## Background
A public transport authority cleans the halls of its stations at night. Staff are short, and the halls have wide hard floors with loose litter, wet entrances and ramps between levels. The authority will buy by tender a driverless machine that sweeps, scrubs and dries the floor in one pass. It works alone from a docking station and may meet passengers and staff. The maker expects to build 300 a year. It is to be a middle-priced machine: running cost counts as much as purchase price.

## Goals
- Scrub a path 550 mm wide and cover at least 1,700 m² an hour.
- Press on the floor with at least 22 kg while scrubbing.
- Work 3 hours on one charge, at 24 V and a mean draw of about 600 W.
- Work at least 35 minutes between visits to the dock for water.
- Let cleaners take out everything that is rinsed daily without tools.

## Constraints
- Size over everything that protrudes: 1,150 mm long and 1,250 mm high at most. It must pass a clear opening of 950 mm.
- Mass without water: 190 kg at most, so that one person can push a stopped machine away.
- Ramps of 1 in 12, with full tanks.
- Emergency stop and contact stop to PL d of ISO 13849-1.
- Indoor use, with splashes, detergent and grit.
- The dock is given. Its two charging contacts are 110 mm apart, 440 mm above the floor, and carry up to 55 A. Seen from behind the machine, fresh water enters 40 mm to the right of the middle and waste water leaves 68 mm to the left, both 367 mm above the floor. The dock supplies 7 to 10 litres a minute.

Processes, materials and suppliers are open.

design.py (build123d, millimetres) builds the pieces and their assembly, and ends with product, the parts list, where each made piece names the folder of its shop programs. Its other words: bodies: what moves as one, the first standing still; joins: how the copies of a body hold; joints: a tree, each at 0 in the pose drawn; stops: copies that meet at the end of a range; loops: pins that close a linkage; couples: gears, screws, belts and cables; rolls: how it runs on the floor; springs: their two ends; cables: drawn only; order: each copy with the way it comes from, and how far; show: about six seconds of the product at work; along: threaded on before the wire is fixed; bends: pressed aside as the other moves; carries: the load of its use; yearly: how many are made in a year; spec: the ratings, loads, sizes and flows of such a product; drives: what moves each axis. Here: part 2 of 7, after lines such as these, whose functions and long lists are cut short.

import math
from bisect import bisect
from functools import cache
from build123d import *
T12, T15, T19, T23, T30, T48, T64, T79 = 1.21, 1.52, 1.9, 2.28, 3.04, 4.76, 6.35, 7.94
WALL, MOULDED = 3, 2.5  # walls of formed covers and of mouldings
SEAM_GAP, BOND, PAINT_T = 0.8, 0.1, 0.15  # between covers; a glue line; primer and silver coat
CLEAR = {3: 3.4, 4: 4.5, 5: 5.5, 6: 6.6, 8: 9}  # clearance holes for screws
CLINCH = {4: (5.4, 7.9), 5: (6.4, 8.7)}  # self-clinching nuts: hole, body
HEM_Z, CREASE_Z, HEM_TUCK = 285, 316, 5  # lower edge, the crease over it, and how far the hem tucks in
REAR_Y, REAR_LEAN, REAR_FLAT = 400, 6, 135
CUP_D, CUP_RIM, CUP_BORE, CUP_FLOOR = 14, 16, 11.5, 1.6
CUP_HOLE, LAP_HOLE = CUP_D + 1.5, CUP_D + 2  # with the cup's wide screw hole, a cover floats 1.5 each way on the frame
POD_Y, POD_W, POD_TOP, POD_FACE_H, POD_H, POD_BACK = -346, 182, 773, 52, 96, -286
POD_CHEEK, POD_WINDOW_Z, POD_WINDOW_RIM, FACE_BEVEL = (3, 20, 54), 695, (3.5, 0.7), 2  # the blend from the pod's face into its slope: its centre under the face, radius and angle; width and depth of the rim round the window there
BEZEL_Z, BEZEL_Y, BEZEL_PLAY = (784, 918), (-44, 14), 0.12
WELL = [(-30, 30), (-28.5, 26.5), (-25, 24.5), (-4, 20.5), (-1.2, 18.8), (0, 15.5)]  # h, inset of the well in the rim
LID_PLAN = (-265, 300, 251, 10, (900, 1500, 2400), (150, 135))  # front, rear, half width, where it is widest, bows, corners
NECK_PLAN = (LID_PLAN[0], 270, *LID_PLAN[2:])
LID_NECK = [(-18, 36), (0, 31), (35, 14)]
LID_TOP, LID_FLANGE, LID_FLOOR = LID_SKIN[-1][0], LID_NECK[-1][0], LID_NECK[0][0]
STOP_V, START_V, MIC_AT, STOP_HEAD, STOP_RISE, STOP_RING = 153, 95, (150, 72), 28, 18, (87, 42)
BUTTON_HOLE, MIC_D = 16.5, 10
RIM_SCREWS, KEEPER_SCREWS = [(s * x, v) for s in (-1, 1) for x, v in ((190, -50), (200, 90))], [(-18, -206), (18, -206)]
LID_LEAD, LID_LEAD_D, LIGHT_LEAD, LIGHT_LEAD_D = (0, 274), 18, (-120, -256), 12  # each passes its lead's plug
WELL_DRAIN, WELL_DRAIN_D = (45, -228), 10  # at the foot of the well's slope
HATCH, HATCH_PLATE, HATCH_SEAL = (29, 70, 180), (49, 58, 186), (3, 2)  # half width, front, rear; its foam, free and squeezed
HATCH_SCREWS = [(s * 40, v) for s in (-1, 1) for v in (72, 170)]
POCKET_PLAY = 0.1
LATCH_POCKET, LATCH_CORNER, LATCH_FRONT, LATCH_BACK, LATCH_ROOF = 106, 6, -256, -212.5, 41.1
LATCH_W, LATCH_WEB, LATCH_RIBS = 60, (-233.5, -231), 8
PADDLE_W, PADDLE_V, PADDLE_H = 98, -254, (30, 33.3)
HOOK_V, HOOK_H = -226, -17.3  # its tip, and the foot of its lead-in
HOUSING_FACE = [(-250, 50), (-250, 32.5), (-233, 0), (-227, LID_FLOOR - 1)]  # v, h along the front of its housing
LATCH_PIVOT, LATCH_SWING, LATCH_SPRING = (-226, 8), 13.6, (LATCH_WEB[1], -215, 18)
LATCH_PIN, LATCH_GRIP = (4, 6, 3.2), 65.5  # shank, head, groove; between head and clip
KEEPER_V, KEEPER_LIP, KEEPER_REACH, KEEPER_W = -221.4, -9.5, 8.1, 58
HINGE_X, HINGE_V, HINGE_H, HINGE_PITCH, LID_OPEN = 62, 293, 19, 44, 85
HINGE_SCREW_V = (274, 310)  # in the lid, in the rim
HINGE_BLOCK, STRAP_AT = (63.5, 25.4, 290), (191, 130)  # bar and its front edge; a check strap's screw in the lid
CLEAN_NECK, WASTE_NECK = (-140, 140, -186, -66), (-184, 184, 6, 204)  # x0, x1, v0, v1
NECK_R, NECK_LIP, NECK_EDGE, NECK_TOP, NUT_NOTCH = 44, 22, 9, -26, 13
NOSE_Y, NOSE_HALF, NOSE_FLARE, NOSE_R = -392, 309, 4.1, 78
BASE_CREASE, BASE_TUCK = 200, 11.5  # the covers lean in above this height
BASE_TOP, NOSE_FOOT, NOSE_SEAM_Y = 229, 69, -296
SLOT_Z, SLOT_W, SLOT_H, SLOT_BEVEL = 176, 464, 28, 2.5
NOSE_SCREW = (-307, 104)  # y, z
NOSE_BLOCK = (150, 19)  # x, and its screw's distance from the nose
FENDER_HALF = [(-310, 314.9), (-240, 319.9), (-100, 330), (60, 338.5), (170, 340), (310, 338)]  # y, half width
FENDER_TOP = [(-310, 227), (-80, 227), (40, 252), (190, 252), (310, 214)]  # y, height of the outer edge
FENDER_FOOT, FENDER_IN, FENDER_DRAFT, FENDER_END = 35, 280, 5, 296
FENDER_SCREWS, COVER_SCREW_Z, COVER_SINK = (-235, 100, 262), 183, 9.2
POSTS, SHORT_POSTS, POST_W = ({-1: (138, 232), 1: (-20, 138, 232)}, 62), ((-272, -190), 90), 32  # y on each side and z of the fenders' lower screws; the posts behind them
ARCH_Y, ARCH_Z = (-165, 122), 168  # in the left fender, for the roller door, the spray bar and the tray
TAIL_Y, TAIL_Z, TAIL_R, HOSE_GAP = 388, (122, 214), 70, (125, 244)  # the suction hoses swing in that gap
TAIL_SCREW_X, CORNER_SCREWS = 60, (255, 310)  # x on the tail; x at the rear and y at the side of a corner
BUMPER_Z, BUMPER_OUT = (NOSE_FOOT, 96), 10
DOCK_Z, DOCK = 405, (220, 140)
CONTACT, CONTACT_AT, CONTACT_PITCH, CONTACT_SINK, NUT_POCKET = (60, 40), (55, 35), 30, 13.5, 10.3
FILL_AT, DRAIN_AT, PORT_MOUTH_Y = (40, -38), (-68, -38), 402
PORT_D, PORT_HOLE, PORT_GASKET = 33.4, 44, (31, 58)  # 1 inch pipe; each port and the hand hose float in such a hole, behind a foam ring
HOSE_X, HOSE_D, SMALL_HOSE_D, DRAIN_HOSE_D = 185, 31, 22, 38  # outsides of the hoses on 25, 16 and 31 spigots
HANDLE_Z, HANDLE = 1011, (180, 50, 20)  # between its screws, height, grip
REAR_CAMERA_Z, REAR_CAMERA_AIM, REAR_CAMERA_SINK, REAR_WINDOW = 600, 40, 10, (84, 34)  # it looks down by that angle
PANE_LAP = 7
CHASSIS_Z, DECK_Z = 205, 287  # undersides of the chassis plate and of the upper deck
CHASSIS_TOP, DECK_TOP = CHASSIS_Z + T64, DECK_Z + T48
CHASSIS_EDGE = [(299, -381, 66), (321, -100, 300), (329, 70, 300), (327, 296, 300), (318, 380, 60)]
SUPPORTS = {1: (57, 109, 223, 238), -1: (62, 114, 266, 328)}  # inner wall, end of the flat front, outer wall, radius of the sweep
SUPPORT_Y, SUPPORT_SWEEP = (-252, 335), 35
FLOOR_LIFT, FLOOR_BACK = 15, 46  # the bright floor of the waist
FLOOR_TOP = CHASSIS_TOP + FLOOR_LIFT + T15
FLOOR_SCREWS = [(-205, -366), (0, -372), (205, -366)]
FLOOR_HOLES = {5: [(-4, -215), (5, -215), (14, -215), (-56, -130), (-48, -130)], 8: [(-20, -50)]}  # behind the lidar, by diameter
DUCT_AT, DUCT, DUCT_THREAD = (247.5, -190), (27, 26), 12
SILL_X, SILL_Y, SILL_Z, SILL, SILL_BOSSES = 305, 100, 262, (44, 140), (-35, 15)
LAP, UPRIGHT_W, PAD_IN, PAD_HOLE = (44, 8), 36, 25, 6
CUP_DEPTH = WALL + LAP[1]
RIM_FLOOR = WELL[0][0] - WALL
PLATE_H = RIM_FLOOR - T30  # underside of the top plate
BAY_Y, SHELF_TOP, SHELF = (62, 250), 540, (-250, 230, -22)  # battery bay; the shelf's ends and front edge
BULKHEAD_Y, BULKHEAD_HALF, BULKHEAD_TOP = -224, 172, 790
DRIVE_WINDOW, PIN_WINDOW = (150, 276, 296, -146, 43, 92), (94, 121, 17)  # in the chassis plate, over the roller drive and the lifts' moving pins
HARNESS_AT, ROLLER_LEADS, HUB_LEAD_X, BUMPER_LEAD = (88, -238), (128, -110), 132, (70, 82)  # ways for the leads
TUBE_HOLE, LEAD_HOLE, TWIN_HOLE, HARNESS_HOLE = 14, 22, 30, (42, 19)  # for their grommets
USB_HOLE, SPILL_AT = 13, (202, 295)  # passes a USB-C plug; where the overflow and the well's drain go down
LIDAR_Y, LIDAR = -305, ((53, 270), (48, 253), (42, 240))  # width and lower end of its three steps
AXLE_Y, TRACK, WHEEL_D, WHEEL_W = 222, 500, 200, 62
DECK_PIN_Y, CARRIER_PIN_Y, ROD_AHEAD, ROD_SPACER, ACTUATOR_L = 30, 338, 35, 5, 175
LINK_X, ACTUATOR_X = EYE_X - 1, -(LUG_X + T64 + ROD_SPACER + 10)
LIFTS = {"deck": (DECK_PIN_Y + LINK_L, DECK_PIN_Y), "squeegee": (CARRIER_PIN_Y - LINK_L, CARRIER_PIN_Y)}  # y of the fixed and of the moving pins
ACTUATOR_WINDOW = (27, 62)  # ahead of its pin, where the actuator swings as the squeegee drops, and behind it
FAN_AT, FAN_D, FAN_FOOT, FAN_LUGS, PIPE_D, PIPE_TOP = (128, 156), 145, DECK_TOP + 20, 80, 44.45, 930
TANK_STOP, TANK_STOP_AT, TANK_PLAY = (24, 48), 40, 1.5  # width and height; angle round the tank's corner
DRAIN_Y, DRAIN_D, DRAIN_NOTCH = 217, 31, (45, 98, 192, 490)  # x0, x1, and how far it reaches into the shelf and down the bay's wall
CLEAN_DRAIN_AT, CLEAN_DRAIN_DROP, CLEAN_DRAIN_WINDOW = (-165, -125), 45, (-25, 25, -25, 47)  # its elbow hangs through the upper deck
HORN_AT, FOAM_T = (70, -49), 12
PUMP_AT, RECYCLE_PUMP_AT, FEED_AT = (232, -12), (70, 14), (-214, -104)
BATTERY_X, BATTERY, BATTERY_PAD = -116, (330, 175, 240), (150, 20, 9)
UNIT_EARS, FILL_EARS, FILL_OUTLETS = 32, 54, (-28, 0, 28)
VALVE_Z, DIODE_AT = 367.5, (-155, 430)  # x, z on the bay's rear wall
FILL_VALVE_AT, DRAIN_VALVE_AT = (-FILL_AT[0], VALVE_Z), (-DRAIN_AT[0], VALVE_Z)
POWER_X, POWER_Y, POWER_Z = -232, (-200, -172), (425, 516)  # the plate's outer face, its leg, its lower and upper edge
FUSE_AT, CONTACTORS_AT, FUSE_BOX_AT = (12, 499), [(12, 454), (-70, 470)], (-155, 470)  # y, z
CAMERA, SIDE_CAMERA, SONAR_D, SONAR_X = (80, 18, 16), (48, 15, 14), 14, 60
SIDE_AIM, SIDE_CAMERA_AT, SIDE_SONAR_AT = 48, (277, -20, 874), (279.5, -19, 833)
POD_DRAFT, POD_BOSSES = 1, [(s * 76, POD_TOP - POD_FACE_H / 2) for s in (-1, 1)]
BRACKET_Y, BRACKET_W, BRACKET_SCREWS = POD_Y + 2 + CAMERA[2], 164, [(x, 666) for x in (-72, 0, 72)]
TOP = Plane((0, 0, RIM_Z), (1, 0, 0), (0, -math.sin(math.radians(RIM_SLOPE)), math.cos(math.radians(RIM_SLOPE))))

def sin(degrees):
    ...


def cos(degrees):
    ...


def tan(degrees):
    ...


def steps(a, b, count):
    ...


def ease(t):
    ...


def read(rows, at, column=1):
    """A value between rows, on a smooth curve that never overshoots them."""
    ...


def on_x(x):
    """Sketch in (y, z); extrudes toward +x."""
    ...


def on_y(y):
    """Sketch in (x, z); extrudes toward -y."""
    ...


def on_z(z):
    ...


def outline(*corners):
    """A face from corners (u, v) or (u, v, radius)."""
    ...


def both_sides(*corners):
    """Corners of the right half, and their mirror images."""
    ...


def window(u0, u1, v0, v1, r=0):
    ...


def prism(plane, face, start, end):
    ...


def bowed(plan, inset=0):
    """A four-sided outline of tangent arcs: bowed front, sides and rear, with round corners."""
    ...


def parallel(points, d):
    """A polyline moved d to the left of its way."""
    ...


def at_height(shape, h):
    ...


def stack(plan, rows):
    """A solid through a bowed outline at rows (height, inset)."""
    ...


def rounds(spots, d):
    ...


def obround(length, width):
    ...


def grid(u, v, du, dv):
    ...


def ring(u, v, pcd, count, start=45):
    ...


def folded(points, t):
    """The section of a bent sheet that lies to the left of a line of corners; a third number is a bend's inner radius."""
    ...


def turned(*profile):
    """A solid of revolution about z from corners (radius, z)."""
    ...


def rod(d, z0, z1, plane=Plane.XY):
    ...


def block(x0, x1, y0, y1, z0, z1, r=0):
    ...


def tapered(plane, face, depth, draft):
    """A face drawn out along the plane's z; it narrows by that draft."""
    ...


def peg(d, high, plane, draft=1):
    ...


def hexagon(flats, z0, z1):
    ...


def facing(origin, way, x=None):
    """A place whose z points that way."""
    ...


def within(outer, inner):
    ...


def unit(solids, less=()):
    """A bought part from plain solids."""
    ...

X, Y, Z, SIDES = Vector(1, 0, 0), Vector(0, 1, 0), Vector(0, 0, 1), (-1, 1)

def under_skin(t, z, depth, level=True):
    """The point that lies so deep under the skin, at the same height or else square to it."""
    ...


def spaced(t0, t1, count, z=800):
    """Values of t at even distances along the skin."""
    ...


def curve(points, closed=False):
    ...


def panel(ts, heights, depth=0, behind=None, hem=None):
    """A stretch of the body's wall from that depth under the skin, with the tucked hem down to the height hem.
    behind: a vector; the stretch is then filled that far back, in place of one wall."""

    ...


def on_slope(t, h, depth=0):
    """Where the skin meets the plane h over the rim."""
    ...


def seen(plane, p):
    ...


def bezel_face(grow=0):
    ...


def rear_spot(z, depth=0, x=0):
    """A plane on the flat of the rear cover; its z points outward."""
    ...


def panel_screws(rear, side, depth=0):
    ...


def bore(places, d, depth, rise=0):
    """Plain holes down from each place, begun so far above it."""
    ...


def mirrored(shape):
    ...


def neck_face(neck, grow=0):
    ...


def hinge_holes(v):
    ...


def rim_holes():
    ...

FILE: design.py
def liner_form(wall=0, margin=0):
    """The neck under the lid with a plate on it, or the room inside that neck."""
    rows = parallel([(LID_FLOOR, 80), *LID_NECK, (LID_FLANGE, 0)], wall)[1:-1]
    neck = stack(NECK_PLAN, rows)
    neck = neck.fillet(9 - wall, at_height(neck, rows[0][0]))
    body = neck + prism(on_z(rows[2][0]), Face(bowed(LID_PLAN, -margin)), 0, WALL)
    return body.fillet(3 + wall, [e for e in at_height(body, rows[2][0]) if (e @ 0.5 - Vector(0, 0, rows[2][0]) - bowed(NECK_PLAN, rows[2][1]).closest_points(Vertex(e @ 0.5))[0]).length < 0.1])


def latch_pocket(grow=0):
    return window(-LATCH_POCKET / 2 - grow, LATCH_POCKET / 2 + grow, LATCH_FRONT - grow, LATCH_BACK + grow, LATCH_CORNER + grow)


def hatch_face(sizes):
    half, front, rear = sizes
    return window(-half, half, front, rear, 8)


STRAP_SCREWS = [(s * STRAP_AT[0], STRAP_AT[1]) for s in SIDES]


def make_lid_liner():
    with BuildPart() as liner:
        add(liner_form())
        add(liner_form(WALL, 5), mode=Mode.SUBTRACT)
        add(prism(Plane.XY, latch_pocket(POCKET_PLAY), -30, 50), mode=Mode.SUBTRACT)
        with BuildSketch():
            add(hatch_face(HATCH))
            with Locations(HATCH_SCREWS):
                Circle(CLEAR[4] / 2)
            with Locations(hinge_holes(HINGE_SCREW_V[0]) + STRAP_SCREWS):
                Circle(CLEAR[5] / 2)
            with Locations(LID_LEAD):
                Circle(LID_LEAD_D / 2)
        extrude(amount=50, both=True, mode=Mode.SUBTRACT)
    return liner.part


def make_hatch():
    """With it off, a socket spanner reaches the nuts and terminals of the stop and start buttons."""
    with BuildPart() as hatch:
        with BuildSketch():
            add(hatch_face(HATCH_PLATE))
            add(rounds(HATCH_SCREWS, CLEAR[4]), mode=Mode.SUBTRACT)
        extrude(amount=-T15)
    return hatch.part


def make_hatch_gasket():
    with BuildPart() as gasket:
        with BuildSketch():
            add(hatch_face(HATCH_PLATE))
            add([hatch_face(HATCH), *rounds(HATCH_SCREWS, CLEAR[5])], mode=Mode.SUBTRACT)
        extrude(amount=-HATCH_SEAL[0])
    return gasket.part


# ---------------------------------------------------------------- covers of the base
def nose_half(y):
    return NOSE_HALF + (y - NOSE_Y) * tan(NOSE_FLARE)


def nose_face(inset=0, back=NOSE_SEAM_Y + 30):
    shift = inset / cos(NOSE_FLARE)
    return outline(*both_sides((nose_half(back) - shift, back), (nose_half(NOSE_Y + inset) - shift, NOSE_Y + inset, NOSE_R - inset)))


def nose_form(wall=0, more=0, back=NOSE_SEAM_Y + 30):
    rows = parallel([(NOSE_FOOT - more, 0), (BASE_CREASE, 0), (BASE_TOP + more, (BASE_TOP + more - BASE_CREASE) * tan(BASE_TUCK))], wall)
    return Solid.make_loft([Pos(0, 0, z) * nose_face(inset, back).outer_wire() for z, inset in rows], ruled=True)


def nose_screw(side):
    y, z = NOSE_SCREW
    return Plane((side * nose_half(y), y, z), (sin(NOSE_FLARE), side * cos(NOSE_FLARE), 0), (side * cos(NOSE_FLARE), -sin(NOSE_FLARE), 0))


def bumper_hole():
    return facing((BUMPER_LEAD[0], NOSE_Y, BUMPER_LEAD[1]), -Y)


def make_nose():
    with BuildPart() as nose:
        add(nose_form())
        add(nose_form(WALL, 2, NOSE_SEAM_Y + 40), mode=Mode.SUBTRACT)
        split(bisect_by=on_y(NOSE_SEAM_Y - SEAM_GAP))
        with BuildSketch(on_y(NOSE_Y)):
            with Locations((0, SLOT_Z)):
                SlotOverall(SLOT_W, SLOT_H)
        extrude(amount=-10, mode=Mode.SUBTRACT)
        chamfer([e for e in nose.edges() if abs((e @ 0.5).Y - NOSE_Y) < 0.01 and abs((e @ 0.5).Z - SLOT_Z) < SLOT_H / 2 + 1], SLOT_BEVEL)
        add(bore([nose_screw(-1), nose_screw(1), bumper_hole()], CLEAR[5], 6, 2), mode=Mode.SUBTRACT)
    return nose.part


def fender_form(wall=0, inside=FENDER_IN, foot=FENDER_FOOT - 5):
    sections = []
    for y in steps(FENDER_TOP[0][0], FENDER_TOP[-1][0], 40):
        x, top = read(FENDER_HALF, y), read(FENDER_TOP, y)
        edge, thick = x - (top - BASE_CREASE) * tan(BASE_TUCK), math.hypot(1, read(FENDER_TOP, y + 0.5) - read(FENDER_TOP, y - 0.5))
        _, crease, corner, lip = parallel([(x, foot), (x, BASE_CREASE), (edge, top), (inside, top + (edge - inside) * tan(FENDER_DRAFT))], wall)
        sink = wall * (thick - 1)
        face = outline((inside, foot), (x - wall, foot), crease, (corner[0], corner[1] - sink, 7 - wall), (inside, lip[1] - sink))
        sections.append(on_y(y) * face.outer_wire())
    return Solid.make_loft(sections)


def fender_face(side):
    """Seen from the side: the rear corner is cut away for the squeegee's swing; door, rollers and tray come out through an arch on the left."""
    front, rear = ARCH_Y
    arch = [(front, NOSE_FOOT, 10), (front, ARCH_Z, 16), (rear, ARCH_Z, 16), (rear, FENDER_FOOT, 6)]
    foot = arch if side < 0 else [(-130, NOSE_FOOT, 40), (-60, FENDER_FOOT, 40)]
    return outline((NOSE_SEAM_Y, NOSE_FOOT), *foot, (240, FENDER_FOOT, 20), (275, TAIL_Z[0], 20), (FENDER_END, TAIL_Z[0]), (FENDER_END, 280), (NOSE_SEAM_Y, 280))


def fender_screw(side, y, z):
    slope = read(FENDER_HALF, y + 0.5) - read(FENDER_HALF, y - 0.5)
    return Plane((side * read(FENDER_HALF, y), y, z), (slope, side, 0), (side, -slope, 0))


def fender_spots(side):
    """The screws of a fender's upper row, its posts and its short posts."""
    return [[(y, z) for y in ys] for ys, z in ((FENDER_SCREWS, COVER_SCREW_Z), (POSTS[0][side], POSTS[1]), SHORT_POSTS)]


def fender_screws(side, rows=(0, 1, 2)):
    return [fender_screw(side, *at) for row in rows for at in fender_spots(side)[row]]


@cache
def make_right_fender(side=1):
    with BuildPart() as fender:
        add(fender_form())
        add(fender_form(WALL, FENDER_IN - 5, FENDER_FOOT - 10), mode=Mode.SUBTRACT)
        add(prism(on_x(0), fender_face(side), 250, 350), mode=Mode.INTERSECT)
        with Locations([fender_screw(1, *at).offset(0.1) for row in fender_spots(side) for at in row]):
            CounterSinkHole(CLEAR[4] / 2, COVER_SINK / 2 + 0.1, 6, 90)
    return fender.part


def make_left_fender():
    return mirrored(make_right_fender(-1))


def tail_half(y, inset=0):
    return read(FENDER_HALF, FENDER_END) - (y - FENDER_END) * tan(FENDER_DRAFT) - inset / cos(FENDER_DRAFT)


def tail_face(inset=0, front=FENDER_END + SEAM_GAP):
    return outline(*both_sides((tail_half(front, inset), front), (tail_half(TAIL_Y - inset, inset), TAIL_Y - inset, TAIL_R - inset)))


def tail_screw(x):
    return facing((x, TAIL_Y, COVER_SCREW_Z), Y, -X)


def tail_screws():
    return [tail_screw(s * TAIL_SCREW_X) for s in SIDES]


def corner_screws(side):
    x, y = CORNER_SCREWS
    return [tail_screw(side * x), facing((side * tail_half(y), y, COVER_SCREW_Z), (side * cos(FENDER_DRAFT), sin(FENDER_DRAFT), 0), Z)]


def make_tail():
    """Shuts the base between the two suction hoses."""
    with BuildPart() as tail:
        extrude(on_y(TAIL_Y) * window(-HOSE_GAP[0], HOSE_GAP[0], *TAIL_Z, 8), amount=WALL, dir=-Y)
        with Locations(tail_screws()):
            CounterSinkHole(CLEAR[4] / 2, COVER_SINK / 2, 6, 90)
    return tail.part


def make_right_corner():
    with BuildPart() as corner:
        with BuildSketch(on_z(TAIL_Z[0])):
            add(tail_face())
            add(tail_face(WALL, FENDER_END - 5), mode=Mode.SUBTRACT)
        extrude(amount=TAIL_Z[1] - TAIL_Z[0])
        split(bisect_by=on_x(HOSE_GAP[1]))
        with Locations(corner_screws(1)):
            CounterSinkHole(CLEAR[4] / 2, COVER_SINK / 2, 6, 90)
    return corner.part


def make_left_corner():
    return mirrored(make_right_corner())


def make_cover_bracket(drop=CHASSIS_Z - COVER_SCREW_Z, thread=4, wide=20, foot=11):
    """Welded under the chassis plate; its origin is the screw on the cover's inner face."""
    with BuildPart() as bracket:
        extrude(on_x(-wide / 2) * folded([(drop, -30), (drop, 0), (-foot, 0)], T48), amount=wide, dir=X)
        Hole(thread / 2, 5)
    return bracket.part


def make_nose_bracket():
    return make_cover_bracket(CHASSIS_Z - NOSE_SCREW[1], 5)


def make_fender_post(z=POSTS[1]):
    """Backs a fender's skirt down to its foot."""
    return make_cover_bracket(CHASSIS_Z - z, 4, POST_W, 16)


def make_short_fender_post():
    return make_fender_post(SHORT_POSTS[1])


def upright_seat(plane):
    """The same place with its y upward."""
    return Plane(plane.origin, Z.cross(plane.z_dir), plane.z_dir)


def make_nose_block():
    """Bonded inside the nose and screwed to the chassis plate."""
    low = SLOT_Z + SLOT_H / 2 + 1 - CHASSIS_Z
    with BuildPart() as boss:
        extrude(on_x(-20) * outline((0, low), (28, low), (28, 0), (1.6, 0), (0, BASE_CREASE - 1 - CHASSIS_Z)), amount=40, dir=X)
        with Locations((0, NOSE_BLOCK[1], 0)):
            Hole(1.7, 20)
    return boss.part


def make_bumper():
    """A switching safety edge with two ribs."""
    path = nose_face(back=NOSE_SEAM_Y + 2).outer_wire()
    path = Wire([e for e in path.edges() if (e @ 0.5).Y < NOSE_SEAM_Y])
    low, high = BUMPER_Z
    mid = (low + high) / 2
    start, way = path @ 0, path % 0
    out = Vector(way.Y, -way.X) * math.copysign(1, way.Y * start.X)
    section = outline((0, low), (BUMPER_OUT, low, 6), (BUMPER_OUT, mid - 0.6, 4), (BUMPER_OUT - 4.5, mid - 0.6), (BUMPER_OUT - 4.5, mid + 0.6), (BUMPER_OUT, mid + 0.6, 4), (BUMPER_OUT, high, 6), (0, high))
    with BuildPart() as edge:
        sweep(Plane(start, out, out.cross(Z)) * section, path)
    return edge.part


# ---------------------------------------------------------------- pod, bezels and other fittings of the skin
def pod_face(grow=0, low=POD_TOP - POD_FACE_H):
    return window(-POD_W / 2 - grow, POD_W / 2 + grow, low - grow, POD_TOP + grow, POD_FACE_H / 2 - 0.5 + grow)


POD_EYE = facing((0, POD_Y, POD_TOP - POD_FACE_H / 2), -Y, X)
POD_CHEEK_AT = (POD_Y + POD_CHEEK[1] - 0.5, POD_TOP - POD_FACE_H - POD_CHEEK[0])  # the blend's centre


def pod_slope_y(z, wall=0):
    (y, top), (_, radius, angle) = POD_CHEEK_AT, POD_CHEEK
    return y + ((top - z) * sin(angle) - radius + wall) / cos(angle)


POD_SLOPE = facing((0, pod_slope_y(POD_WINDOW_Z), POD_WINDOW_Z), (0, -cos(POD_CHEEK[2]), -sin(POD_CHEEK[2])), X)
POD_CAMERAS = [POD_EYE.offset(-2), Plane(POD_SLOPE.origin + Y * 5, X, POD_SLOPE.z_dir)]
POD_SONARS = [within(POD_EYE, Plane((s * SONAR_X, 0, -1.5))) for s in SIDES]


def camera_screws(place, size, floor):
    return [within(place, facing((s * size[0] / 4, 0, -size[2] - floor), -Z)) for s in SIDES]


def pod_form(wall=0, back=POD_BACK):
    """The pod's outer face, or the one a wall under it; it narrows toward the front by its draft."""
    (y0, z0), (_, radius, angle), foot = POD_CHEEK_AT, POD_CHEEK, POD_TOP - POD_H
    front, radius = POD_Y + 1.7 * wall, radius - wall
    start = math.degrees(math.acos((y0 - front) / radius))
    rows = [(y0 - radius * cos(a), z0 - radius * sin(a) - wall) for a in steps(start, angle, 4)] + [(pod_slope_y(foot + wall, wall), foot), (back, foot)]
    sections = [on_y(y) * pod_face((y - rows[-2][0]) * tan(POD_DRAFT) - wall, low).outer_wire() for y, low in rows]
    return Solid.make_loft(sections[:-2]).fuse(Solid.make_loft(sections[-3:], ruled=True))


def slope_window(grow=0):
    """Seen from the front."""
    return obround(CAMERA[0] + 1.2 + 2 * grow, CAMERA[1] * cos(POD_CHEEK[2]) + 1 + 2 * grow)


def pod_rebates():
    """For the face, and the sunken rim of the window in the slope."""
    wide, deep = POD_WINDOW_RIM
    rim = tapered(facing(POD_SLOPE.origin - Y * 16, Y, X), slope_window(wide + 0.5), 32, 2) & prism(POD_SLOPE, window(-60, 60, -30, 30), -deep, 1)
    return [prism(on_y(POD_Y), pod_face(-3), -2, 1), rim]


def camera_windows():
    """In the face, and in the slope under it; both are formed from behind."""
    return [prism(POD_CAMERAS[0], obround(CAMERA[0] + 0.8, CAMERA[1] + 0.8), -4, 3), tapered(facing(POD_SLOPE.origin + Y * 14, -Y, X), slope_window(), 24, 1)]


def make_pod():
    inside = POD_Y + 1.7 * MOULDED
    with BuildPart() as pod:
        add(pod_form())
        add(pod_form(MOULDED, POD_BACK + 1), mode=Mode.SUBTRACT)
        add([peg(SONAR_D + 4, 7, facing((p.origin.X, inside, p.origin.Z), Y)) for p in POD_SONARS])
        add([peg(8, BRACKET_Y - inside, facing((x, inside, z), Y)) for x, z in POD_BOSSES])
        add([*pod_rebates(), *camera_windows(), *(peg(SONAR_D + 0.35, 12, p.offset(-11), 0.6) for p in POD_SONARS)], mode=Mode.SUBTRACT)
        add([peg(3.5, BRACKET_Y - inside, facing((x, BRACKET_Y, z), -Y), 0.6) for x, z in POD_BOSSES], mode=Mode.SUBTRACT)
    return pod.part


def make_camera_bracket():
    """Reaches from the bulkhead into the pod, and carries it and both its cameras."""
    seat = POD_CAMERAS[1].offset(-CAMERA[2])
    down = lambda y: seat.origin.Z + (y - seat.origin.Y) * seat.z_dir.Y / -seat.z_dir.Z
    knee, foot = seat.origin.Y + 14, BULKHEAD_Y - T19 - T23
    line = [(BRACKET_Y, POD_TOP - 13), (BRACKET_Y, down(BRACKET_Y)), (knee, down(knee)), (foot, down(knee)), (foot, BRACKET_SCREWS[0][1] - 7)]
    with BuildPart() as bracket:
        extrude(on_x(-BRACKET_W / 2) * folded(line, T23), amount=BRACKET_W, dir=X)
        fillet([e for e in bracket.edges().filter_by(Axis.Y) if e.center().Z > line[0][1] - 1], 9)
        add(bore([s for p in POD_CAMERAS for s in camera_screws(p, CAMERA, T23)], CLEAR[3], 4, 1) + bore([p.offset(-CAMERA[2]) for p in POD_CAMERAS], USB_HOLE, 4, 1), mode=Mode.SUBTRACT)
        add(bore([p.offset(-14) for p in POD_SONARS], 10, 8) + bore([facing((x, BRACKET_Y - 1, z), -Y) for x, z in POD_BOSSES], CLEAR[4], 5), mode=Mode.SUBTRACT)
        add([*bore([facing((x, foot - 1, z), -Y) for x, z in BRACKET_SCREWS], CLEAR[4], 5), block(-55, 55, -280, -252, down(knee) - 1, down(knee) + 4, 6)], mode=Mode.SUBTRACT)
    return bracket.part


def pod_face_windows():
    return [obround(CAMERA[0] + 2, CAMERA[1] + 2), *rounds([(s * SONAR_X, 0) for s in SIDES], SONAR_D + 2)]


def make_pod_face(bevel=FACE_BEVEL):
    with BuildPart() as face:
        with BuildSketch():
            add(Pos(0, POD_FACE_H / 2 - POD_TOP) * pod_face(-3.15))
            add(pod_face_windows(), mode=Mode.SUBTRACT)
        extrude(amount=WALL)
        if bevel:
            chamfer([e for wire in face.faces().sort_by(Axis.Z)[-1].inner_wires() for e in wire.edges()], bevel)
    return face.part


def side_eye(side, at):
    return facing((side * at[0], *at[1:]), (side * sin(SIDE_AIM), -cos(SIDE_AIM), 0), Z)


def flank(depth=0):
    """The right flank round the bezel, filled from that depth under the skin."""
    return panel(spaced(2.42, 2.95, 30), steps(BEZEL_Z[0] - 30, BEZEL_Z[1] + 30, 12), depth, -X * 70)


def bezel_cups(wall=0):
    """The cups for a side camera and a sonar, flared toward the outside."""
    eye, ear = side_eye(1, SIDE_CAMERA_AT), side_eye(1, SIDE_SONAR_AT)
    long, high, deep = SIDE_CAMERA
    return [tapered(eye.offset(-deep - wall), obround(long + 0.5 + 1.8 * wall, high + 0.5 + 1.8 * wall), 36, -3),
            within(ear, Plane.XY) * turned((0, -10), (SONAR_D / 2 + wall * 0.7, -10), (SONAR_D / 2 + 0.15 + wall * 0.8, 0), (SONAR_D / 2 + 3 + wall * 0.8, 20), (0, 20))]


@cache
def make_right_bezel():
    eye = side_eye(1, SIDE_CAMERA_AT)
    with BuildPart() as bezel:
        add(prism(on_x(0), bezel_face(), 250, 320))
        add(flank(MOULDED), mode=Mode.SUBTRACT)
        add(bezel_cups(MOULDED))
        add(flank(), mode=Mode.INTERSECT)
        add([*bezel_cups(), *bore(camera_screws(eye, SIDE_CAMERA, MOULDED), CLEAR[3], 4, 1), *bore([eye.offset(-SIDE_CAMERA[2])], USB_HOLE, 4, 1)], mode=Mode.SUBTRACT)
    return bezel.part


def make_left_bezel():
    return mirrored(make_right_bezel())


def lap_ends(rear):
    """Along the seam from the lowest screw: where a lap strip starts and ends, and where its screws are. It stays under the rim, so that its cover draws off."""
    first = panel_screws(rear, 1)[0]
    screws = [(0, seen(first, p.origin)[1]) for p in panel_screws(rear, 1)]
    return -17, round(seen(first, on_slope(4.6, -32))[1] if rear else screws[-1][1] + 15), screws


def make_lap_strip(rear=0):
    """Bonded behind the edge of the front or rear cover; the side panel lies on its other half."""
    low, high, screws = lap_ends(rear)
    with BuildPart() as strip:
        with BuildSketch():
            add(window(-LAP[0] + 11, 11, low, high, 3))
            add(rounds(screws, LAP_HOLE), mode=Mode.SUBTRACT)
        extrude(amount=LAP[1] / 2, both=True)
    return strip.part


def lap_place(rear, side):
    p = panel_screws(rear, side, WALL + LAP[1] / 2 + 0.05)[0]
    return p if (side > 0) != bool(rear) else Plane(p.origin, -p.x_dir, -p.z_dir)


def make_screw_cup():
    """Clamps a side panel and a lap strip to an upright, and sinks the screw's head."""
    r, rim, top = CUP_D / 2, CUP_RIM / 2 + 0.5, CUP_DEPTH + 0.95
    with BuildPart() as cup:
        add(turned((CLEAR[6] / 2, 0), (r - 0.4, 0), (r, 0.4), (r, top - 0.8), (rim, top - 0.8), (rim, top), (CUP_BORE / 2, top), (CUP_BORE / 2, CUP_FLOOR), (CLEAR[6] / 2, CUP_FLOOR)))
    return cup.part


def sill_form(wall=0):
    (w, long), high = SILL, HEM_Z - 0.5 - SILL_Z
    return tapered(facing((0, 0, high), -Z, X), window(wall - w / 2, w / 2 - wall, wall - long / 2, long / 2 - wall, 4 - wall), high - wall, 1)

def sensor_window(out):
    return block(-15.1, 15.1, -SILL[1] / 2 - out, -SILL[1] / 2 + 3, 3.9, 18.1)


def make_sill():
    """The dark housing under each flank, with a side sensor in its front."""
    with BuildPart() as sill:
        add(sill_form())
        add(sill_form(2), mode=Mode.SUBTRACT)
        add([peg(8.6, DECK_Z - SILL_Z - 2, Plane((0, y, 2))) for y in SILL_BOSSES])
        add([block(x - 0.6, x + 0.6, -SILL[1] / 2 + 4, -SILL[1] / 2 + 15, 2, 3.9) for x in (-10, 10)])  # the sensor lies on these
        add([sensor_window(1), *(peg(3.5, DECK_Z - SILL_Z - 2, facing((0, y, DECK_Z - SILL_Z), -Z), 0.6) for y in SILL_BOSSES)], mode=Mode.SUBTRACT)
    return sill.part


def make_dock_panel():
    """Carries the charging contacts. The fill port and the drain stand on their valves and only look through it, so the rear cover draws off dry."""
    w, h = DOCK
    with BuildPart() as dock:
        add([block(-w / 2 - 8, w / 2 + 8, -h / 2 - 8, h / 2 + 8, 0, 3, 14), block(-w / 2 + 0.3, w / 2 - 0.3, -h / 2 + 0.3, h / 2 - 0.3, -3, 0, 8)])
        add(block(-w / 2 + 2, w / 2 - 2, -h / 2 + 2, h / 2 - 2, -3, 0, 6), mode=Mode.SUBTRACT)
        add([peg(PORT_HOLE + 0.2, 5, facing((*p, 4), -Z)) for p in (FILL_AT, DRAIN_AT)], mode=Mode.SUBTRACT)
        add([p * hexagon(NUT_POCKET, -7, 1) for p in contact_screws(Plane.XY)], mode=Mode.SUBTRACT)  # each keeps an M6 nut from turning
    return dock.part


def make_port_gasket():
    """Stuck behind a port's hole, it hugs the port and keeps splashes out."""
    with BuildPart() as gasket:
        with BuildSketch():
            Circle(PORT_GASKET[1] / 2)
            Circle(PORT_GASKET[0] / 2, mode=Mode.SUBTRACT)
        extrude(amount=FOAM_T)
    return gasket.part


def contact_places(plane=None):
    return [within(plane or rear_spot(DOCK_Z), Plane((s * CONTACT_AT[0], CONTACT_AT[1], 3))) for s in SIDES]


CONTACT_HOLES = [(s * CONTACT_PITCH / 2, 0) for s in SIDES]


def contact_screws(plane=None):
    return [within(p, Plane((*hole, 0))) for p in contact_places(plane) for hole in CONTACT_HOLES]


def make_contact():
    """Thin nuts in the panel's pockets draw its two brass screws tight, so that no plastic lies in the current's way."""
    with BuildPart() as contact:
        with BuildSketch():
            RectangleRounded(*CONTACT, 5)
        extrude(amount=T48)
        with Locations([(*p, T48) for p in CONTACT_HOLES]):
            CounterSinkHole(CLEAR[6] / 2, CONTACT_SINK / 2, 6, 90)
    return contact.part


def make_contact_bar():
    """Joins a contact's screws behind the dock panel."""
    with BuildPart() as bar:
        with BuildSketch():
            RectangleRounded(CONTACT_PITCH + 22, 20, 4)
            add(rounds(CONTACT_HOLES, CLEAR[6]), mode=Mode.SUBTRACT)
        extrude(amount=T23)
    return bar.part


def rear_eye(plane):
    """The rear camera's place behind its window."""
    down = REAR_CAMERA_AIM + REAR_LEAN
    return within(plane, facing((0, 0, -REAR_CAMERA_SINK), (0, -sin(down), cos(down)), X))


def make_rear_camera_bracket():
    """Bonded inside the rear cover, over the camera's window."""
    eye = rear_eye(Plane.XY)
    seat = eye.offset(-CAMERA[2])
    low, knee = (seat.origin + seat.y_dir * run for run in (-13, (-WALL - seat.origin.Z) / seat.y_dir.Z))
    with BuildPart() as bracket:
        extrude(on_x(-CAMERA[0] / 2) * folded([(knee.Y + 26, -WALL), (knee.Y, -WALL), (low.Y, low.Z)], T23), amount=CAMERA[0], dir=X)
        add(bore(camera_screws(eye, CAMERA, T23), CLEAR[3], 4, 1) + bore([seat], USB_HOLE, 4, 1), mode=Mode.SUBTRACT)
    return bracket.part


def make_rear_pane():
    """Bonded over the rear camera's window."""
    with BuildPart() as pane:
        with BuildSketch():
            RectangleRounded(*(size + 2 * PANE_LAP for size in REAR_WINDOW), 8 + PANE_LAP)
        extrude(amount=WALL)
    return pane.part


def make_handle_plate():
    """Bonded inside the rear cover; it spreads the push on the handle."""
    with BuildPart() as plate:
        with BuildSketch():
            RectangleRounded(2 * REAR_FLAT - 10, 36, 6)
            add(rounds([(s * HANDLE[0] / 2, 0) for s in SIDES], CLEAR[6]), mode=Mode.SUBTRACT)
        extrude(amount=-T30)
    return plate.part


# ---------------------------------------------------------------- latch and lid fittings
def wedge(x0, x1, v0, v1, profile):
    """A side view (v, h) from x0 to x1, with draft: it is that wide at v0 and narrows toward v1."""
    less = abs(v1 - v0) * tan(0.8)
    return prism(on_x(0), outline(*profile), x0, x1) & prism(Plane.XY, outline((x0, v0), (x1, v0), (x1 - less, v1), (x0 + less, v1)), -30, 50)


def latch_pin_hole(d, x0, x1):
    return rod(d, x0, x1, facing((0, *LATCH_PIVOT), X))


def latch_pin_way(side, out):
    """Through a rib and a side wall of the housing; on the right the wall lets the pin's head pass."""
    way = latch_pin_hole(LATCH_PIN[0] + 0.2, *sorted((side * LATCH_W / 2, side * out)))
    return way + latch_pin_hole(LATCH_PIN[1] + 0.6, LATCH_GRIP / 2 + 5, out) if side > 0 else way


def make_latch():
    """A web with the paddle and the ribs in front, and two cheeks for the pin and the hook behind. A finger lifts the paddle, which swings the hook out from under the keeper; its arm is half as long again as the hook's."""
    (v, h), (web, back), (low, top), half, hook = LATCH_PIVOT, LATCH_WEB, PADDLE_H, LATCH_W / 2, KEEPER_LIP - 0.3
    with BuildPart() as latch:
        add(wedge(-half, half, web, v + 6, [(web, top), (back, top - 0.1), (back, h + 7), (v + 5, h + 5, 3), (v + 5, h - 5, 3), (back, h - 7), (back, HOOK_H + 0.1), (web, HOOK_H)]))
        add(wedge(3 - half, half - 3, v + 6, back, [(back, h - 8), (v + 6, h - 8), (v + 6, h + 8), (back, h + 8)]), mode=Mode.SUBTRACT)
        add(wedge(-PADDLE_W / 2, PADDLE_W / 2, web, PADDLE_V, [(web, top), (PADDLE_V, top - 0.3, 1), (PADDLE_V, low + 0.3, 1), (web, low)]))
        add([wedge(x - 0.9, x + 0.9, web, web - 8, [(web, 0.5), (web - 4.5, 1), (web - 7.5, low + 1), (web, low + 1)]) for x in steps(1.5 - half, half - 1.5, LATCH_RIBS - 1)])
        add(wedge(0.2 - half, half - 0.2, back, HOOK_V + 1, [(back, hook), (HOOK_V, hook - 0.1), (HOOK_V, hook - 1), (back, HOOK_H + 0.1)]))
        add(peg(4, 3, facing((0, back, LATCH_SPRING[2]), Y)))  # spigot for the spring
        add(latch_pin_hole(LATCH_PIN[0] + 0.3, -half, half), mode=Mode.SUBTRACT)
    return latch.part


def latch_housing_form(wall=0):
    """The box that closes the pocket in the lid's neck, or the room in it; both narrow toward the back."""
    half, top, front, back = LATCH_POCKET / 2 - wall, LATCH_ROOF - wall, LATCH_FRONT - 4 * wall, LATCH_BACK - wall
    plan = outline(*both_sides((half, front, LATCH_CORNER), (half - 0.5, back, LATCH_CORNER - wall)))
    return prism(Plane.XY, plan, LID_FLOOR - wall, top + 1) & prism(on_x(0), outline((front, top + 0.35), (back, top - 0.15), (back, LID_FLOOR + 0.5 - wall), (front, LID_FLOOR - wall)), -half, half)


def make_latch_housing():
    (v, h), back, rest = LATCH_PIVOT, LATCH_SPRING[1], PADDLE_H[0] - 0.05
    with BuildPart() as housing:
        add(latch_housing_form())
        add(prism(on_x(0), outline((LATCH_FRONT, LID_FLANGE + 0.6), *HOUSING_FACE[1:], (LATCH_FRONT, HOUSING_FACE[-1][1])), -LATCH_POCKET, LATCH_POCKET), mode=Mode.SUBTRACT)
        add(latch_housing_form(LATCH_BACK - back), mode=Mode.SUBTRACT)
        for x in (-LATCH_W / 2 - 1.6, LATCH_W / 2 + 1.6):  # ribs for the pin; the paddle rests on them
            add(wedge(x - 1.15, x + 1.15, back, v - 15, [(back, h - 14), (v - 6, h - 6), (v - 14, rest - 4), (v - 14, rest), (back, rest + 0.3)]))
        add(peg(4, 3, facing((0, back, LATCH_SPRING[2]), -Y)))  # spigot for the spring
        add([latch_pin_way(s, LATCH_POCKET / 2) for s in SIDES], mode=Mode.SUBTRACT)
    return housing.part


def make_latch_pin():
    """With a groove for an E-clip DIN 6799 3.2."""
    (r, head, groove), end = (d / 2 for d in LATCH_PIN), -LATCH_GRIP
    return unit([turned((0, 1.5), (head, 1.5), (head, 0), (r, 0), (r, end), (groove, end), (groove, end - 0.7), (r, end - 0.7), (r, end - 2), (r - 0.5, end - 2.5), (0, end - 2.5))])


def make_keeper():
    floor = WELL[0][0]
    with BuildPart() as keeper:
        extrude(on_x(-KEEPER_W / 2) * folded([(KEEPER_V - KEEPER_REACH, KEEPER_LIP), (KEEPER_V, KEEPER_LIP), (KEEPER_V, floor), (-198, floor)], T19), amount=KEEPER_W, dir=X)
        with Locations([(*p, floor) for p in KEEPER_SCREWS]):
            Hole(CLEAR[5] / 2, 4)
    return keeper.part


def hinge_leaf_face():
    return window(-29, 3, LID_FLANGE - HINGE_H - 4, LID_FLANGE - HINGE_H)


def make_hinge_foot():
    """Friction hinge, fixed part; the origin lies on its axis."""
    edge = Rot(0, 0, -LID_OPEN) * Pos(3, LID_FLANGE - HINGE_H - 4)
    p, q = edge.position, (edge * Pos(0, 4)).position
    stop = outline((0, -HINGE_H), (q.X, -HINGE_H), (q.X, q.Y), (p.X, p.Y), (0, p.Y))
    return unit([block(-30, 30, -6, 24, -HINGE_H, 4 - HINGE_H, 3), prism(on_x(0), window(-6, 6, -HINGE_H, 0), -14, 14), prism(on_x(0), stop, -14, 14), rod(14, -14, 14, on_x(0)), rod(8, -30, 30, on_x(0))],
                bore([Plane((s * HINGE_PITCH / 2, HINGE_SCREW_V[1] - HINGE_V, 4 - HINGE_H)) for s in SIDES], CLEAR[5], 5))


def make_hinge_leaf():
    cheeks = [s for a, b in ((-30, -14.2), (14.2, 30)) for s in (rod(14, a, b, on_x(0)), prism(on_x(0), window(-7, 3, 0, 13), a, b))]
    return unit([prism(on_x(0), hinge_leaf_face(), -30, 30), *cheeks], [rod(8, -31, 31, on_x(0)), *bore([Plane((s * HINGE_PITCH / 2, HINGE_SCREW_V[0] - HINGE_V, LID_FLANGE - HINGE_H)) for s in SIDES], CLEAR[5], 5)])


HINGE_BRACKET_HOLES = [(s * (HINGE_X - HATCH_SCREWS[-1][0]), v) for s in SIDES for _, v in HATCH_SCREWS[:2]]


def make_hinge_bracket():
    """Bonded inside the lid: it takes the screws of a hinge and of the hatch, and leads the hinge's torque into the liner's floor."""
    floor, flange, v, half = LID_FLOOR + WALL + BOND, LID_FLANGE + WALL, HINGE_SCREW_V[0], HINGE_PITCH / 2 + 9
    with BuildPart() as bracket:
        extrude(on_x(-half) * folded([(HATCH_PLATE[1], floor), (220, floor), (240, flange), (v + 9, flange)], T64), amount=2 * half, dir=X)
        with Locations([(s * HINGE_PITCH / 2, v, flange + T64) for s in SIDES]):
            Hole(2.5, T64)
        with Locations([(*p, floor + T64) for p in HINGE_BRACKET_HOLES]):
            Hole(2, T64)
    return bracket.part


HINGE_BLOCK_H = -WALL - RIM_FLOOR
HINGE_BLOCK_HOLES = [(s * HINGE_PITCH / 2, HINGE_SCREW_V[1] - HINGE_BLOCK[2] - HINGE_BLOCK[1] / 2) for s in SIDES]


def make_hinge_block():
    """Stands between the top plate and the rim, under a hinge's foot."""
    with BuildPart() as seat:
        with BuildSketch():
            Rectangle(*HINGE_BLOCK[:2])
            add(rounds(HINGE_BLOCK_HOLES, CLEAR[5]), mode=Mode.SUBTRACT)
        extrude(amount=HINGE_BLOCK_H)
    return seat.part


def make_strap_plate():
    """Bonded inside the lid for a check strap's screw."""
    with BuildPart() as plate:
        with BuildSketch():
            RectangleRounded(18, 50, 5)
            Circle(2.5, mode=Mode.SUBTRACT)
        extrude(amount=T64)
    return plate.part


def make_button_plate():
    """Bonded under the lid's skin; it spreads a blow on the stop button."""
    with BuildPart() as plate:
        with BuildSketch():
            add(window(-70, 70, START_V - 60, STOP_V + 70, 15))
            add(rounds([(0, STOP_V), (0, START_V)], BUTTON_HOLE), mode=Mode.SUBTRACT)
        extrude(amount=T30)
    return plate.part


def make_gasket(neck, sizes):
    outer, inner, thick = sizes
    with BuildPart() as gasket:
        with BuildSketch():
            add(neck_face(neck, outer))
            add([neck_face(neck, inner), *rounds(RIM_SCREWS + KEEPER_SCREWS, NUT_NOTCH)], mode=Mode.SUBTRACT)
        extrude(amount=-thick)
    return gasket.part


# ---------------------------------------------------------------- frame but for the waist
def actuator_y(lift):
    return LIFTS[lift][1] - ROD_AHEAD


def actuator_windows():
    ahead, behind = ACTUATOR_WINDOW
    return [window(ACTUATOR_X - 23, ACTUATOR_X + 23, actuator_y(lift) - ahead, actuator_y(lift) + behind, 6) for lift in LIFTS]


HARNESS, SPILLS = ([(s * x, y) for s in SIDES] for x, y in (HARNESS_AT, SPILL_AT))


def harness_windows():
    return [Pos(*p) * obround(*HARNESS_HOLE) for p in HARNESS] + rounds([DUCT_AT], TUBE_HOLE) + rounds([FEED_AT], LEAD_HOLE) + rounds(SPILLS, TWIN_HOLE)


def lift_windows():
    """Raised, the roller drive and the lifts' moving pins come up under these, so that the frame's tolerance can't stall a lift."""
    (inner, step, outer, front, mid, rear), (near, far, half) = DRIVE_WINDOW, PIN_WINDOW
    drive = outline((inner, front, 10), (outer, front, 10), (outer, rear, 6), (step, rear, 6), (step, mid, 6), (inner, mid, 10))
    return [drive, *(window(*sorted((s * near, s * far)), y - half, y + half, 5) for s in SIDES for _, y in LIFTS.values())]


def nose_block_screws():
    return [(s * NOSE_BLOCK[0], NOSE_Y + WALL + NOSE_BLOCK[1]) for s in SIDES]


def make_chassis_plate():
    with BuildPart() as plate:
        with BuildSketch(on_z(CHASSIS_Z)):
            add(outline(*both_sides(*CHASSIS_EDGE)))
            add(lift_windows(), mode=Mode.SUBTRACT)
            add(actuator_windows() + harness_windows() + [window(s * HOSE_X - 38, s * HOSE_X + 38, 330, 430, 24) for s in SIDES], mode=Mode.SUBTRACT)
            add(rounds([(s * 254, -330) for s in SIDES], 54) + rounds([ROLLER_LEADS], TWIN_HOLE) + rounds(HUB_LEADS, LEAD_HOLE), mode=Mode.SUBTRACT)  # side brush motors; leads
            add(rounds(FLOOR_SCREWS, 4) + rounds(nose_block_screws(), CLEAR[4] + 0.5), mode=Mode.SUBTRACT)
        extrude(amount=T64)
    return plate.part


def support_line(side):
    inner, flat, outer, sweep = SUPPORTS[side]
    front, rear = SUPPORT_Y
    return [(inner, rear), (inner, front), (flat, front), (outer, front + (outer - flat) * tan(SUPPORT_SWEEP), sweep - T30), (outer, rear)]


def make_right_support(side=1):
    with BuildPart() as support:
        extrude(on_z(CHASSIS_TOP) * folded(support_line(side)[1:], T30), amount=DECK_Z - CHASSIS_TOP, dir=Z)
    return support.part


def make_support_wall():
    """The side of a support that faces the lidar's way to the rear."""
    with BuildPart() as wall:
        extrude(window(SUPPORT_Y[0] + T30, SUPPORT_Y[1], CHASSIS_TOP, DECK_Z), amount=T30)
    return wall.part


def make_left_support():
    return mirrored(make_right_support(-1))


def make_waist_floor():
    """The bright sheet between nose, fenders and supports; two rear flanges stand on the chassis plate."""
    edge = nose_face((BASE_TOP - BASE_CREASE) * tan(BASE_TUCK) + WALL + 0.8, NOSE_SEAM_Y - 2) + window(-FENDER_IN + 1, FENDER_IN - 1, NOSE_SEAM_Y - 10, FLOOR_BACK + 5)
    gaps = []
    for side in SIDES:
        line = support_line(side)
        a, b, c, d, e = parallel(line, -1)
        gaps.append(outline(*((side * p[0], *p[1:]) for p in (a, (*b, 1), (*c, 4), (*d, SUPPORTS[side][3] + 1), e))))
    with BuildPart() as floor:
        extrude(on_x(-320) * folded([(FLOOR_BACK, CHASSIS_TOP), (FLOOR_BACK, FLOOR_TOP), (NOSE_Y, FLOOR_TOP)], T15), amount=640, dir=X)
        add(prism(Plane.XY, (edge - gaps - window(-300, -225, -110, 100)).face(), 200, 240), mode=Mode.INTERSECT)
        with BuildSketch(on_z(FLOOR_TOP)):
            add(rounds(FLOOR_SCREWS, CLEAR[4]) + rounds([DUCT_AT], TUBE_HOLE))
            for d, spots in FLOOR_HOLES.items():
                add(rounds(spots, d))
        extrude(amount=-3, mode=Mode.SUBTRACT)
    return floor.part


def duct_section():
    w, d = DUCT[0] / 2, DUCT[1] / 2
    return [(-w, -d), (-w + 2, -d), (-w + 2, d - 11), (-w + 5, d - 8), (-w + 8, d - 6), (-w + 8, d - 2), (w - 8, d - 2), (w - 8, d - 6), (w - 5, d - 8), (w - 2, d - 11), (w - 2, -d), (w, -d), (w, d), (-w, d)]


DUCT_SCREWS, DUCT_L = [(s * (DUCT[0] / 2 - 4), DUCT[1] / 2 - 4) for s in SIDES], DECK_Z - FLOOR_TOP - 0.5


def make_duct():
    """The slim post beside the right support: an extruded channel for a feed tube."""
    with BuildPart() as duct:
        extrude(outline(*duct_section()), amount=-DUCT_L, dir=Z)
        with Locations(DUCT_SCREWS):
            Hole(2, DUCT_THREAD)
    return duct.part


def shifted(spots, u, v):
    return [(a + u, b + v) for a, b in spots]


LIDAR_SCREWS = grid(0, LIDAR_Y, 42, 42)
FAN_BUFFERS = ring(*FAN_AT, 2 * FAN_LUGS, 3, 0)
PUMP_SCREWS = [(s * PUMP_AT[0], PUMP_AT[1] + k * 60) for s in SIDES for k in SIDES] + [(RECYCLE_PUMP_AT[0] + k * 60, RECYCLE_PUMP_AT[1]) for k in SIDES]
BATTERY_Y = sum(BAY_Y) / 2
BATTERY_SCREWS = [(BATTERY_X + s * (BATTERY[0] / 2 + 16), BATTERY_Y + k * 15) for s in SIDES for k in SIDES]
SILL_LEADS = [(s * SILL_X, SILL_Y - 15) for s in SIDES]
HUB_LEADS = [(s * HUB_LEAD_X, AXLE_Y) for s in SIDES]
SILL_SCREWS = [(s * SILL_X, SILL_Y + y) for s in SIDES for y in SILL_BOSSES]
HORN = (FAN_AT[0] + HORN_AT[0], FAN_AT[1] + HORN_AT[1])


def clean_drain_window():
    return Pos(*CLEAN_DRAIN_AT) * window(*CLEAN_DRAIN_WINDOW, 20)


def make_upper_deck():
    edge = curve([Vector(p.X, p.Y) for p in (under_skin(t, CREASE_Z, 9) for t in spaced(0, 14, 60, CREASE_Z)[:-1])], True)
    with BuildPart() as deck:
        with BuildSketch(on_z(DECK_Z)):
            add(Face(Wire([edge])))
            add(actuator_windows() + harness_windows() + [window(s * HOSE_X - 26, s * HOSE_X + 26, 316, 420, 24) for s in SIDES], mode=Mode.SUBTRACT)
            add(rounds([(0, LIDAR_Y)], 16) + rounds([HORN], 40) + rounds(SILL_LEADS, TUBE_HOLE) + [clean_drain_window()], mode=Mode.SUBTRACT)
            add(rounds(LIDAR_SCREWS, CLEAR[3]) + rounds(SILL_SCREWS + shifted(DUCT_SCREWS, *DUCT_AT), CLEAR[4]), mode=Mode.SUBTRACT)
            add(rounds(FAN_BUFFERS + PUMP_SCREWS + BATTERY_SCREWS, 5), mode=Mode.SUBTRACT)
        extrude(amount=T48)
    return deck.part


def upright_place(rear, side):
    p = panel_screws(rear, side, CUP_DEPTH + 0.1 + T48 / 2)[0]
    return p if side > 0 else Plane(p.origin, -p.x_dir, -p.z_dir)


def make_upright(rear=0):
    """A flat bar behind a seam, cut to stand on the upper deck and to carry a pad under the top plate."""
    place = upright_place(rear, 1)

    def end(plane, u, pick):
        starts = [place.from_local_coords((u, 0, w)) for w in (-T48 / 2, T48 / 2 - 1.1 * (pick is min))]
        return u, pick((plane.origin - p).dot(plane.z_dir) / place.y_dir.dot(plane.z_dir) for p in starts)

    with BuildPart() as bar:
        with BuildSketch():
            add(outline(*(end(on_z(DECK_TOP), s * UPRIGHT_W / 2, max) for s in SIDES), *(end(TOP.offset(PLATE_H - T48), -s * UPRIGHT_W / 2, min) for s in SIDES)))
            add(rounds(lap_ends(rear)[2], 5), mode=Mode.SUBTRACT)
        extrude(amount=T48 / 2, both=True)
    return bar.part


def pad_place(rear, side):
    """Over an upright's upper end, with y inward; the origin is the screw's hole."""
    bar, level = panel_screws(rear, side, CUP_DEPTH)[0], TOP.offset(PLATE_H)
    top = bar.origin + bar.y_dir * ((level.origin - bar.origin).dot(level.z_dir) / bar.y_dir.dot(level.z_dir))
    along = level.z_dir.cross(bar.z_dir).normalized()
    return Plane(top + level.z_dir.cross(along) * (PAD_IN - CUP_DEPTH), along, level.z_dir)


def make_pad():
    with BuildPart() as pad:
        with BuildSketch():
            add(window(-15, 15, CUP_DEPTH + 0.2 - PAD_IN, 8, 3))
            Circle(PAD_HOLE / 2, mode=Mode.SUBTRACT)
        extrude(amount=-T48)
    return pad.part


CORNERS = [(rear, side) for rear in (0, 1) for side in SIDES]


def make_top_plate():
    """Holds the tanks by their necks and carries the rim, the hinges and the keeper. With the covers off, four screws from below free it with rim and lid."""
    edge = [TOP.to_local_coords(on_slope(t, PLATE_H + 1.5, 13.5 - 8 * ease((1.7 - abs(t - 7)) / 0.6))) for t in spaced(0, 14, 56, 1000)[:-1]]
    with BuildPart() as plate:
        with BuildSketch():
            add(Face(Wire([curve([Vector(p.X, p.Y) for p in edge], True)])))
            add([neck_face(CLEAN_NECK, 3.5), neck_face(WASTE_NECK, 3.5), *rounds([LID_LEAD], LID_LEAD_D), *rounds([LIGHT_LEAD], LIGHT_LEAD_D)], mode=Mode.SUBTRACT)
            add(Pos(*WELL_DRAIN) * window(-11, 11, -25, 11, 8), mode=Mode.SUBTRACT)
            add(rounds(rim_holes() + [seen(TOP, pad_place(*c).origin) for c in CORNERS], CLINCH[5][0]), mode=Mode.SUBTRACT)
        extrude(amount=T30)
    return plate.part


def ear_screws(*units, ears=UNIT_EARS):
    return [(u + s * ears, z) for u, z in units for s in SIDES]


BAY_SCREWS, POWER_SCREWS = ear_screws(FILL_VALVE_AT, ears=FILL_EARS) + ear_screws(DRAIN_VALVE_AT, DIODE_AT), ear_screws(FUSE_AT, *CONTACTORS_AT, FUSE_BOX_AT)


def make_power_plate():
    """Stands on the upper deck and leans on the bay's front wall; the left pump lies under it."""
    (front, leg), (low, high), rear = POWER_Y, POWER_Z, BAY_Y[0] - T23
    with BuildPart() as plate:
        with BuildSketch():
            add(outline((front, DECK_TOP), (leg, DECK_TOP), (leg, low, 12), (rear, low), (rear, high), (front, high, 10)))
            add(rounds(POWER_SCREWS, 4), mode=Mode.SUBTRACT)
        extrude(amount=T48)
    return plate.part


def make_bay_wall(rear=0):
    with BuildPart() as wall:
        with BuildSketch():
            add(window(SHELF[0] + 10, SHELF[1] - 10, DECK_TOP, SHELF_TOP - T23))
            add(window(ACTUATOR_X - 30, ACTUATOR_X + 30, DECK_TOP - 10, DECK_TOP + 30, 6), mode=Mode.SUBTRACT)
            if rear:
                add([window(*DRAIN_NOTCH[:2], DRAIN_NOTCH[3], SHELF_TOP + 10, 8), *rounds(BAY_SCREWS, CLINCH[4][0])], mode=Mode.SUBTRACT)
        extrude(amount=T23)
    return wall.part


def drain_notch():
    """For the waste tank's outlet."""
    return window(*DRAIN_NOTCH[:3], BAY_Y[1] + 30, 8)


def make_shelf():
    with BuildPart() as shelf:
        extrude(on_x(SHELF[0]) * folded([(BAY_Y[1] + 10, SHELF_TOP - 22), (BAY_Y[1] + 10, SHELF_TOP), (SHELF[2], SHELF_TOP), (SHELF[2], SHELF_TOP - 22)], T23), amount=SHELF[1] - SHELF[0], dir=X)
        with BuildSketch(on_z(SHELF_TOP)):
            add(rounds([FAN_AT], PIPE_D + 8) + rounds(FAN_BUFFERS[::2], 14))  # the standpipe hangs free; ways for the driver
            add(drain_notch())
        extrude(amount=-25, mode=Mode.SUBTRACT)
    return shelf.part


def tank_stops(tank, floor):
    half, front, rear, corner, *_ = tank
    ways = [(Vector(s * (half - corner), y, floor), Vector(s * cos(TANK_STOP_AT), k * sin(TANK_STOP_AT))) for s in SIDES for k, y in zip(SIDES, (front + corner, rear - corner))]
    return [facing(centre + way * (corner + TANK_PLAY), way, Z.cross(way)) for centre, way in ways]


def make_tank_stop():
    """Four are welded round the foot of each tank, whose round edge leads it in."""
    wide, high = TANK_STOP
    with BuildPart() as stop:
        extrude(outline(*both_sides((wide / 2, 0), (wide / 2, high, 6))), amount=T30)
    return stop.part


def box_screws(box):
    x, z, w, h, _ = box
    return [(x + s * (w / 2 - 12), z + s * (h / 2 + 6)) for s in SIDES]
